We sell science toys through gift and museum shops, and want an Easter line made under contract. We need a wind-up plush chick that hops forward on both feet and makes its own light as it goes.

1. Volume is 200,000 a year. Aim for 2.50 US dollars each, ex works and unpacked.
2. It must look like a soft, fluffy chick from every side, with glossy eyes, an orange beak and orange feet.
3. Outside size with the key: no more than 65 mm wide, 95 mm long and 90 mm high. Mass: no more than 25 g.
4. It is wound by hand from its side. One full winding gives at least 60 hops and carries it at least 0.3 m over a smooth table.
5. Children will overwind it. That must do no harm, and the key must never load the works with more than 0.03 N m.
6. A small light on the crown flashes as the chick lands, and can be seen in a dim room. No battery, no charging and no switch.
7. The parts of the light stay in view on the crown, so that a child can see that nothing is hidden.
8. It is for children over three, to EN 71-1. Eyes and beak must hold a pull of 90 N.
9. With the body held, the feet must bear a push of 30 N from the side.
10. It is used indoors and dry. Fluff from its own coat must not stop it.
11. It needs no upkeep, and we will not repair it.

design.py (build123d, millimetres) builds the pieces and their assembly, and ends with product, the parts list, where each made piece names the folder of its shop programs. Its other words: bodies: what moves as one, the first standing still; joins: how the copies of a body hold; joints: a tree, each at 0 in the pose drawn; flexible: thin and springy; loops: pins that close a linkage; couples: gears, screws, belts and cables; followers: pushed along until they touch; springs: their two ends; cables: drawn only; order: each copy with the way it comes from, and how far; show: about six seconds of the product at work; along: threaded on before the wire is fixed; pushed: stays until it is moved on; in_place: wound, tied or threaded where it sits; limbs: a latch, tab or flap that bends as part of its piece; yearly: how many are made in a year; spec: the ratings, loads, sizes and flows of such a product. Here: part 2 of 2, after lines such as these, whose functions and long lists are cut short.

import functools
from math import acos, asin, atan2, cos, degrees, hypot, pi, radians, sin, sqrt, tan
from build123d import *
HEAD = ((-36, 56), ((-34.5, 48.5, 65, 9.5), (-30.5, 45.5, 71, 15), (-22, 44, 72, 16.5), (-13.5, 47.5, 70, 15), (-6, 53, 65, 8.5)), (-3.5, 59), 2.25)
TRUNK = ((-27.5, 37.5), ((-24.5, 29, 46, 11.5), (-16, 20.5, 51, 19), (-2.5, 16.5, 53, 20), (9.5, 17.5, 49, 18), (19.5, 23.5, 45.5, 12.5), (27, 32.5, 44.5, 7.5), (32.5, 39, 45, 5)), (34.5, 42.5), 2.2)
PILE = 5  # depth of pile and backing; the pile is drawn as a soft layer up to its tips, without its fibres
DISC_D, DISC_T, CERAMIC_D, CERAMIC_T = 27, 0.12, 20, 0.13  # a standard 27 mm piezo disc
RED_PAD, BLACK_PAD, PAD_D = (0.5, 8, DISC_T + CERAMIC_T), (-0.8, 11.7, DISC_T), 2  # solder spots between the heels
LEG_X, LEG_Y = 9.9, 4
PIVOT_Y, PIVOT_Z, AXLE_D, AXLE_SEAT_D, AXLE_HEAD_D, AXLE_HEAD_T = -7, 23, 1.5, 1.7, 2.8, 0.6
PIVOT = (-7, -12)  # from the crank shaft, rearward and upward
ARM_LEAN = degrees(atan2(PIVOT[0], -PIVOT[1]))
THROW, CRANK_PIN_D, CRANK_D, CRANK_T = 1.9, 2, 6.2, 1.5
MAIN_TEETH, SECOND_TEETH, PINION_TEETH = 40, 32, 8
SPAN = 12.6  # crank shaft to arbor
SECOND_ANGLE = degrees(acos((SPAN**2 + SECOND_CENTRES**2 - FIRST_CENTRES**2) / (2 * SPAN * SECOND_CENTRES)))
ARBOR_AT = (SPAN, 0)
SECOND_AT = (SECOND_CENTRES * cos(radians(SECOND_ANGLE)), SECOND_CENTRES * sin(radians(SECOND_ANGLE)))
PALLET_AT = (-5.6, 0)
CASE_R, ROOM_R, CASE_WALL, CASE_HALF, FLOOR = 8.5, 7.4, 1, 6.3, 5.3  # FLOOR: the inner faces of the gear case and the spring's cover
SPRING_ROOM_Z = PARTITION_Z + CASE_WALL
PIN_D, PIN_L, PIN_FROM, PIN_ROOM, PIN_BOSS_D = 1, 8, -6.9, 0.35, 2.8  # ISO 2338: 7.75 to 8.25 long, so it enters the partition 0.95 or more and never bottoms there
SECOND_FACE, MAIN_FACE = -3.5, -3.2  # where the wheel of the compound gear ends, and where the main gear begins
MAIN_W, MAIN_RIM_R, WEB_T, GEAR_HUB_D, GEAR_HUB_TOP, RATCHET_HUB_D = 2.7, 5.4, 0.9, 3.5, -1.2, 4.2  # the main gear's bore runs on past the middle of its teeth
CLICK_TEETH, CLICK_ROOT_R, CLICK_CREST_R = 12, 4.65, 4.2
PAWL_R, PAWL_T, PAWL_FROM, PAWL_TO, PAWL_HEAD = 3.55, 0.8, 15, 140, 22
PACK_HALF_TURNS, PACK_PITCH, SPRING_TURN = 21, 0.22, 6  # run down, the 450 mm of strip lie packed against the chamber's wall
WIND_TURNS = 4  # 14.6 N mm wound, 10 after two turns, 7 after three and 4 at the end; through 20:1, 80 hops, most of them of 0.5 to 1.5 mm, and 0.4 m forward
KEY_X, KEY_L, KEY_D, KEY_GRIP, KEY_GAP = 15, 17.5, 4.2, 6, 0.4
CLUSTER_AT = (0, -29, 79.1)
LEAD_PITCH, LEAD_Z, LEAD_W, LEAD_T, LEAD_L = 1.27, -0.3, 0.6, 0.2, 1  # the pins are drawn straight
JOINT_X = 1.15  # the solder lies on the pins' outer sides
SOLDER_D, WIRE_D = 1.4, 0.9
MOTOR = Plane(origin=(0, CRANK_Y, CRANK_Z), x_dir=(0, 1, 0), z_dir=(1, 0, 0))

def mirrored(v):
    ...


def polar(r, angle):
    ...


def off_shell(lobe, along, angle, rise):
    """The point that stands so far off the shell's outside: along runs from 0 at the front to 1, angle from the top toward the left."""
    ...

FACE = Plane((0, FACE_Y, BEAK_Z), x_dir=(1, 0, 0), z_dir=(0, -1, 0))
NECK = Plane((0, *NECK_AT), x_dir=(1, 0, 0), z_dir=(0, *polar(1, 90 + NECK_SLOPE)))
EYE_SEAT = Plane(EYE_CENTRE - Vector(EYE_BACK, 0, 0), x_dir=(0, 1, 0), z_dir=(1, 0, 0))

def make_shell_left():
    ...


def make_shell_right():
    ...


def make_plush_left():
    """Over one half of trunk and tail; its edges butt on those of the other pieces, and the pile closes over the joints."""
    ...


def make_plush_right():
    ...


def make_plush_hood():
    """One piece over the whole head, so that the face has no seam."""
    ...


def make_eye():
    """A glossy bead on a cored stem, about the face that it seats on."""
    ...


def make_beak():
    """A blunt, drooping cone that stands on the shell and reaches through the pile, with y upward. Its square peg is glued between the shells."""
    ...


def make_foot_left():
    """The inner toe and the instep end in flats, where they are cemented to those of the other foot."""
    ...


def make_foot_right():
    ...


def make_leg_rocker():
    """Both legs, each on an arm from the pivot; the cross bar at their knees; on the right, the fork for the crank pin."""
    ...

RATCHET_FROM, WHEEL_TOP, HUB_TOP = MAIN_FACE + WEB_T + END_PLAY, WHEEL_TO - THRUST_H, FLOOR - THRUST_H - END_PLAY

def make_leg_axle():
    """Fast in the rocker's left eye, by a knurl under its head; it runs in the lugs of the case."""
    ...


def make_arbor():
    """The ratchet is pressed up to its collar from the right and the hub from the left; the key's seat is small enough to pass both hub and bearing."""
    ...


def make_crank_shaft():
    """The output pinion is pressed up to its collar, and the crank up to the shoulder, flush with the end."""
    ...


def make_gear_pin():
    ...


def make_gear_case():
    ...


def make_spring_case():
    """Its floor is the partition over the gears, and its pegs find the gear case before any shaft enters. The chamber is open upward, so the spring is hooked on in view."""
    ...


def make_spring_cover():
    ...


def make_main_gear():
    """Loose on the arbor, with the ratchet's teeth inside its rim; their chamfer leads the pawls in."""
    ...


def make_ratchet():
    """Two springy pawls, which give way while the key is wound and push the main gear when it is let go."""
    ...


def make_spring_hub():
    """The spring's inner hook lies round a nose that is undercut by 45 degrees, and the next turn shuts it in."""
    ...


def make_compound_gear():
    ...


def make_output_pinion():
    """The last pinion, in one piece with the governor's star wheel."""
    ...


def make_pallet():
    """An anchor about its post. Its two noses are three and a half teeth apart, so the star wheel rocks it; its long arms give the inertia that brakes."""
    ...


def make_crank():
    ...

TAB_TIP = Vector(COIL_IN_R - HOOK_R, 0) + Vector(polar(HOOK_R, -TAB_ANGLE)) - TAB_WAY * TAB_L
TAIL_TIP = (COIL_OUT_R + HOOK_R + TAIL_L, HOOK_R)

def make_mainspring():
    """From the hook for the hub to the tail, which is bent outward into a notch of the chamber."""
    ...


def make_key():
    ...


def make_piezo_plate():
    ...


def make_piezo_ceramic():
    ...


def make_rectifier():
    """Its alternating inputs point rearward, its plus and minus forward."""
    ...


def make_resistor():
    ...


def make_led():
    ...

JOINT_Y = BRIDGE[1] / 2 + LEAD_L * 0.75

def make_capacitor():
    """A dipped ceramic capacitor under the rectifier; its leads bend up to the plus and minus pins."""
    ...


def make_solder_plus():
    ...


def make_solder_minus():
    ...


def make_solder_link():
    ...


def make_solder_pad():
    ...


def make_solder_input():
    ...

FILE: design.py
# ---------------------------------------------------------------- assembly

# Each wheel is turned so that its teeth fall into the gaps of the one before; the crank stands at mid swing.
FIRST_ANGLE = degrees(atan2(SECOND_AT[1], SECOND_AT[0] - SPAN))
SECOND_TURN = SECOND_ANGLE + 180 + (180 / PINION_TEETH - (-SECOND_ANGLE)) * PINION_TEETH / SECOND_TEETH
MAIN_TURN = FIRST_ANGLE + (180 / PINION_TEETH - (SECOND_TURN - FIRST_ANGLE - 180)) * PINION_TEETH / MAIN_TEETH
CRANK_TURN = 90 + ARM_LEAN
SPRING_Z = (SPRING_ROOM_Z + FLOOR) / 2


def in_motor(at=(0, 0), z=0, turn=0):
    return MOTOR.location * Location((*at, z), (0, 0, turn))


def spot(at=(0, 0), z=0, turn=0, point=(0, 0)):
    return list((in_motor(at, z, turn) * Location((*point, 0))).position)


if __name__ == "__main__":
    bead, solder_pad, solder_input, cluster = make_eye(), make_solder_pad(), make_solder_input(), Location(CLUSTER_AT)
    right_eye = Plane(mirrored(EYE_SEAT.origin), z_dir=(-1, 0, 0))
    assembly = Compound(children=[
        Location((0, 0, 0)) * make_piezo_plate(),  # Piezo plate-1
        Location((0, 0, DISC_T)) * make_piezo_ceramic(),  # Piezo ceramic-1
        Location(RED_PAD) * solder_pad,  # Solder pad-1
        Location(BLACK_PAD) * solder_pad,  # Solder pad-2
        Location((LEG_X, LEG_Y, 0)) * make_foot_left(),  # Foot left-1
        Location((-LEG_X, LEG_Y, 0)) * make_foot_right(),  # Foot right-1
        Location((0, PIVOT_Y, PIVOT_Z)) * make_leg_rocker(),  # Leg rocker-1
        in_motor(PIVOT) * make_leg_axle(),  # Leg axle-1
        in_motor() * make_gear_case(),  # Gear case-1
        in_motor() * make_spring_case(),  # Spring case-1
        in_motor() * make_spring_cover(),  # Spring cover-1
        in_motor(ARBOR_AT) * make_arbor(),  # Arbor-1
        in_motor(ARBOR_AT, 0, MAIN_TURN) * make_main_gear(),  # Main gear-1
        in_motor(ARBOR_AT, 0, MAIN_TURN) * make_ratchet(),  # Ratchet-1
        in_motor(ARBOR_AT, 0, SPRING_TURN) * make_spring_hub(),  # Spring hub-1
        in_motor(ARBOR_AT, SPRING_Z, SPRING_TURN) * make_mainspring(),  # Mainspring-1
        in_motor(SECOND_AT, PIN_FROM) * make_gear_pin(),  # Gear pin-1
        in_motor(SECOND_AT, 0, SECOND_TURN) * make_compound_gear(),  # Compound gear-1
        in_motor() * make_crank_shaft(),  # Crank shaft-1
        in_motor() * make_output_pinion(),  # Output pinion-1
        in_motor(PALLET_AT) * make_pallet(),  # Pallet-1
        in_motor(turn=CRANK_TURN) * make_crank(),  # Crank-1
        in_motor(ARBOR_AT, KEY_X, 20) * make_key(),  # Key-1
        Location() * make_shell_left(),  # Shell left-1
        Location() * make_shell_right(),  # Shell right-1
        Location() * make_plush_left(),  # Plush left-1
        Location() * make_plush_right(),  # Plush right-1
        Location() * make_plush_hood(),  # Plush hood-1
        EYE_SEAT.location * bead,  # Eye-1
        right_eye.location * bead,  # Eye-2
        FACE.location * make_beak(),  # Beak-1
        cluster * make_rectifier(),  # Rectifier-1
        cluster * make_capacitor(),  # Capacitor-1
        cluster * make_resistor(),  # Resistor-1
        cluster * make_led(),  # LED-1
        cluster * make_solder_plus(),  # Solder plus-1
        cluster * make_solder_minus(),  # Solder minus-1
        cluster * make_solder_link(),  # Solder link-1
        cluster * solder_input,  # Solder input-1
        cluster * Location((2 * JOINT_X, 0, 0)) * solder_input,  # Solder input-2
    ])

ACROSS = [1, 0, 0]
LEFT, RIGHT, ABOVE, BELOW = [1, 0, 0], [-1, 0, 0], [0, 0, 1], [0, 0, -1]
ORANGE = "#f5770a plastic"
SOLDER = {"bought": "solder wire Sn99Cu1", "material": "tin", "finish": "bright tin"}


def moulded(folder, material, finish):
    return {"folder": folder, "material": material, "finish": finish}


def plush(folder):
    return {"folder": folder, "material": "fabric", "finish": "#e6d21e plush"}


def steel(folder, material="cold-heading steel C10C"):
    return {"folder": folder, "material": material, "finish": "nickel"}


def pawl(name, way):
    corners = [[way * -CLICK_ROOT_R, way * (RATCHET_HUB_D / 2 + 0.1), way * -FLOOR], [way * PAWL_R / 2, way * CLICK_ROOT_R, way * FLOOR]]
    root = spot(ARBOR_AT, (RATCHET_FROM + WHEEL_TOP) / 2, MAIN_TURN, polar(way * PAWL_R, 60))
    return {"name": name, "of": "Ratchet-1", "box": [[pick(a, b) for a, b in zip(*corners)] for pick in (min, max)], "at": root, "axis": ACROSS, "range": [0, 8]}


def put(copy, way, travel):
    return {"put": [copy], "from": list(way), "travel": travel}


def lead(finish, pad, side, arch):
    """A lead from its pad on the disc to the rectifier: a slack loop behind the heels, then buried in the pile round the tail, along the back and up the nape."""
    x, (_, y, z) = side * (WIRE_D / 2 + 0.05), CLUSTER_AT
    route = [*((TRUNK, along, 180, 1) for along in (0.55, 0.63, 0.75, 0.87)), *((TRUNK, along, 0, -1) for along in (0.93, 0.75, 0.6, 0.45)), *((HEAD, along, 0, -1) for along in (0.9, 0.72))]
    buried = []
    for lobe, along, angle, way in route:
        here, ahead = (off_shell(lobe, along + step, angle, PILE / 2) for step in (0, way * 0.01))
        buried.append(["body", [x, here.Y, here.Z], list((ahead - here).normalized())])
    return {"d": WIRE_D, "finish": finish, "through": [
        ["legs", [pad[0], pad[1], pad[2] + WIRE_D / 2], [0, 1, 0.3]], ["legs", [x, 17.5, 5], [0, 0, 1]], ["body", [x, 12, 12.5], [0, 0, 1]], *buried,
        ["body", [x, y + 12, z - 3], [0, *polar(1, 135)]], ["body", [x * 1.5, y + 6.5, z + arch], [0, -1, 0.25]],
        ["body", [side * JOINT_X, y + JOINT_Y, z + LEAD_Z], [0, -1, (LEAD_Z - arch) / 2]]]}


product = {
    "name": "Wind-up plush hopping chick toy robot with piezo-powered LED",
    "yearly": 200000,
    "pieces": {
        "Shell left": moulded("shell_left", "HIPS", "#e6d21e plastic"),
        "Shell right": moulded("shell_right", "HIPS", "#e6d21e plastic"),
        "Plush left": plush("plush_left"),
        "Plush right": plush("plush_right"),
        "Plush hood": plush("plush_hood"),
        "Eye": moulded("eye", "ABS", "#0a0a0a gloss plastic"),
        "Beak": moulded("beak", "ABS", ORANGE),
        "Foot left": moulded("foot_left", "ABS", ORANGE),
        "Foot right": moulded("foot_right", "ABS", ORANGE),
        "Leg rocker": moulded("leg_rocker", "ABS", ORANGE),
        "Key": moulded("key", "ABS", ORANGE),
        "Gear case": moulded("gear_case", "ABS", "#d8d8d0 plastic"),
        "Spring case": moulded("spring_case", "ABS", "#d8d8d0 plastic"),
        "Spring cover": moulded("spring_cover", "ABS", "#d8d8d0 plastic"),
        "Main gear": moulded("main_gear", "acetal (POM)", "white plastic"),
        "Ratchet": moulded("ratchet", "acetal (POM)", "white plastic"),
        "Spring hub": moulded("spring_hub", "acetal (POM)", "white plastic"),
        "Compound gear": moulded("compound_gear", "PA6", "#efe6c8 plastic"),
        "Output pinion": moulded("output_pinion", "PA6", "#efe6c8 plastic"),
        "Pallet": moulded("pallet", "acetal (POM)", "white plastic"),
        "Crank": moulded("crank", "acetal (POM)", "white plastic"),
        "Mainspring": {"folder": "mainspring", "material": "stainless spring steel 301", "finish": "stainless steel", "flexible": True},
        "Arbor": steel("arbor"),
        "Crank shaft": steel("crank_shaft", "bolt steel 23MnB4"),
        "Leg axle": steel("leg_axle"),
        "Gear pin": {"bought": "ISO2338 1x8"},
        # Plate and ceramic are one bought disc.
        "Piezo plate": {"bought": "piezo disc 27 mm, 40 nF, 30 V", "material": "brass", "finish": "brass", "grams": 0.58},
        "Piezo ceramic": {"bought": "piezo disc 27 mm, 40 nF, 30 V", "material": "ceramic", "finish": "#cfcab8 paint", "grams": 0.31},
        "Rectifier": {"bought": "SMD bridge rectifier MYS40, 80 V 0.5 A", "finish": "black plastic", "grams": 0.05},
        "Capacitor": {"bought": "dipped ceramic capacitor 100 nF 50 V, radial", "finish": "#5b82c8 plastic", "grams": 0.08},
        "Resistor": {"bought": "chip resistor 0805, 1 kOhm 0.125 W", "finish": "#4a4644 plastic", "grams": 0.005},
        "LED": {"bought": "chip LED 0805, red, 1.8 V 2 mA", "finish": "#c8963c plastic", "grams": 0.005},
        "Solder plus": SOLDER,
        "Solder minus": SOLDER,
        "Solder link": SOLDER,
        "Solder input": SOLDER,
        "Solder pad": SOLDER,
    },
    "bodies": {
        "legs": ["Leg rocker-1", "Leg axle-1", "Foot left-1", "Foot right-1", "Piezo plate-1", "Piezo ceramic-1", "Solder pad-1", "Solder pad-2"],
        "body": ["Gear case-1", "Spring case-1", "Spring cover-1", "Gear pin-1", "Mainspring-1", "Shell left-1", "Shell right-1", "Plush left-1", "Plush right-1", "Plush hood-1", "Eye-1", "Eye-2", "Beak-1",
                 "Rectifier-1", "Capacitor-1", "Resistor-1", "LED-1", "Solder plus-1", "Solder minus-1", "Solder link-1", "Solder input-1", "Solder input-2"],
        "main gear": ["Main gear-1"],
        "arbor": ["Arbor-1", "Ratchet-1", "Spring hub-1", "Key-1"],
        "compound gear": ["Compound gear-1"],
        "crank": ["Crank shaft-1", "Output pinion-1", "Crank-1"],
        "pallet": ["Pallet-1"],
    },
    "joins": [
        ["Ratchet-1", "Arbor-1", "press"], ["Spring hub-1", "Arbor-1", "press"], ["Key-1", "Arbor-1", "press"],
        ["Output pinion-1", "Crank shaft-1", "press"], ["Crank-1", "Crank shaft-1", "press"],
        ["Gear pin-1", "Gear case-1", "press"], ["Leg axle-1", "Leg rocker-1", "press"],
        # Case, shells and feet are cemented. The motor is glued into the right cradle, and has 0.2 of room for its width in the two
        ["Gear case-1", "Spring case-1", "glue"], ["Spring cover-1", "Spring case-1", "glue"], ["Gear case-1", "Shell right-1", "glue"], ["Shell left-1", "Shell right-1", "glue"],
        *[[copy, f"Shell {side}-1", "glue"] for side, eye_copy in (("left", "Eye-1"), ("right", "Eye-2")) for copy in (f"Plush {side}-1", "Plush hood-1", eye_copy, "Beak-1")],
        ["Foot left-1", "Leg rocker-1", "glue"], ["Foot right-1", "Leg rocker-1", "glue"], ["Foot left-1", "Foot right-1", "glue"],
        ["Piezo plate-1", "Foot left-1", "glue"], ["Piezo plate-1", "Foot right-1", "glue"],
        # A dab of glue tacks the circuit to the pile of the crown
        ["Capacitor-1", "Plush hood-1", "glue"], ["Solder pad-1", "Piezo ceramic-1", "solder"], ["Solder pad-2", "Piezo plate-1", "solder"],
        *[[f"Solder {pole}-1", part, "solder"] for pole, chip_copy in (("plus", "Resistor-1"), ("minus", "LED-1")) for part in ("Rectifier-1", "Capacitor-1", chip_copy)],
        ["Solder link-1", "Resistor-1", "solder"], ["Solder link-1", "LED-1", "solder"], ["Solder input-1", "Rectifier-1", "solder"], ["Solder input-2", "Rectifier-1", "solder"],
    ],
    # No controller moves an axis: the mainspring is the only drive, and runs as soon as the key is let go. Teeth, bearings, the fork and the spring's coils get a trace of silicone grease.
    "joints": [
        # It has no range of its own: the crank swings it SWING each way, and the cross bar stops it at STOP
        {"name": "rock", "type": "hinge", "on": "legs", "moves": "body", "at": spot(PIVOT), "axis": ACROSS},
        {"name": "run", "type": "hinge", "on": "body", "moves": "main gear", "at": spot(ARBOR_AT, MAIN_FACE), "axis": ACROSS},
        # The ratchet would click on without end; the range is that of the spring, up to where its tail slips
        {"name": "wind", "type": "hinge", "on": "main gear", "moves": "arbor", "at": spot(ARBOR_AT), "axis": RIGHT, "range": [0, 360 * WIND_TURNS]},
        {"name": "second", "type": "hinge", "on": "body", "moves": "compound gear", "at": spot(SECOND_AT, SECOND_FACE), "axis": ACROSS},
        {"name": "crank", "type": "hinge", "on": "body", "moves": "crank", "at": spot(z=MAIN_FACE), "axis": ACROSS},
        {"name": "pallet", "type": "hinge", "on": "body", "moves": "pallet", "at": spot(PALLET_AT, MAIN_FACE), "axis": ACROSS, "range": [-8.5, 8.5]},
    ],
    "couples": [
        {"follows": "second", "drive": "run", "ratio": -MAIN_TEETH / PINION_TEETH, "between": ["Compound gear-1", "Main gear-1"]},
        {"follows": "crank", "drive": "second", "ratio": -SECOND_TEETH / PINION_TEETH, "between": ["Output pinion-1", "Compound gear-1"]},
    ],
    "loops": [{"between": ["legs", "crank"], "type": "slot", "at": spot(polar(THROW, CRANK_TURN), -LEG_X), "axis": ACROSS, "along": [0, *polar(1, CRANK_TURN)]}],
    "springs": [{"copy": "Mainspring-1", "from": ["body", spot(ARBOR_AT, SPRING_Z, SPRING_TURN, TAIL_TIP)], "to": ["arbor", spot(ARBOR_AT, SPRING_Z, SPRING_TURN, tuple(TAB_TIP)[:2])]}],
    "limbs": [pawl("pawl 1", 1), pawl("pawl 2", -1)],
    "followers": [
        {"joint": "pawl 1", "between": ["pawl 1", "Main gear-1"], "toward": -1},
        {"joint": "pawl 2", "between": ["pawl 2", "Main gear-1"], "toward": -1},
        {"joint": "pallet", "between": ["Pallet-1", "Output pinion-1"], "pushed": True},
    ],
    # The only supply is the piezo disc: bent by 0.6 mm it swings 8.5 V, against the 5.4 V that bridge and LED take, so each hop passes 0.25 microcoulomb, a dim flash of about 0.1 mA.
    # The red lead (ceramic) and the black one (brass) end on the rectifier's inputs; its plus and minus carry the capacitor, and the resistor in series with the LED. The motor needs no current.
    # Disc, leads and circuit are soldered and tried as one harness, which goes onto the finished toy. Dabs of glue relieve the leads on the disc and hold them in the pile; these are not drawn
    "cables": [lead("red plastic", RED_PAD, 1, 1), lead("black plastic", BLACK_PAD, -1, -0.8)],
    "order": [
        {"group": "output", "steps": [{"put": ["Crank shaft-1"]}, put("Output pinion-1", RIGHT, 9)]},
        {"group": "winder", "steps": [{"put": ["Arbor-1"]}, put("Ratchet-1", RIGHT, 9), put("Spring hub-1", LEFT, 20)]},
        # The crank is pressed on with its shaft backed in the open bay. The spring is pushed out of its keeper ring into the open chamber, and a turn of the arbor picks up its hook
        {"group": "motor", "steps": [
            {"put": ["Gear case-1"]}, put("Gear pin-1", LEFT, 9), put("Compound gear-1", LEFT, 8), put("@output", LEFT, 12), put("Pallet-1", LEFT, 8),
            put("Main gear-1", LEFT, 8), put("@winder", LEFT, 10), put("Spring case-1", LEFT, 26), put("Crank-1", RIGHT, 5), put("Mainspring-1", LEFT, 22), put("Spring cover-1", LEFT, 18),
            put("Leg rocker-1", (0, *polar(-1, CRANK_TURN)), 22), put("Leg axle-1", LEFT, 25)]},
        {"group": "circuit", "steps": [
            {"put": ["Rectifier-1"]}, put("Resistor-1", ABOVE, 5), put("LED-1", ABOVE, 5), put("Capacitor-1", BELOW, 5),
            *[{"put": [f"Solder {joint}"], "in_place": "poured"} for joint in ("plus-1", "minus-1", "link-1", "input-1", "input-2")]]},
        {"group": "disc", "steps": [{"put": ["Piezo plate-1", "Piezo ceramic-1"]}, {"put": ["Solder pad-1", "Solder pad-2"], "in_place": "poured"}]},
        {"put": ["Shell right-1"]}, put("@motor", LEFT, 15), put("Shell left-1", LEFT, 28),
        # The key is pressed on while the right shell's hole is still open for the anvil; the hood is stretched over the head
        put("Plush left-1", LEFT, 28), put("Key-1", LEFT, 12), put("Plush right-1", RIGHT, 25), put("Plush hood-1", NECK.z_dir, 30),
        put("Eye-1", LEFT, 14), put("Eye-2", RIGHT, 14), put("Beak-1", FACE.z_dir, 10),
        put("Foot left-1", BELOW, 8), put("Foot right-1", BELOW, 8),
        put("@disc", BELOW, 5), put("@circuit", ABOVE, 8),
    ],
    "show": [{"move": {"wind": 720}, "seconds": 2}, {"light": True, "seconds": 0.1}, {"move": {"run": 360}, "seconds": 4, "steady": True}],
    "spec": {"grams": 19, "size": [58, 86, 81], "use": "toy",
             "work": [{"drive": "run", "by": "spring", "out": "rock", "travel": 12, "newtons": 2, "rated": 14}],
             "loads": [{"joint": "wind", "newton_metres": 0.03}]},
}
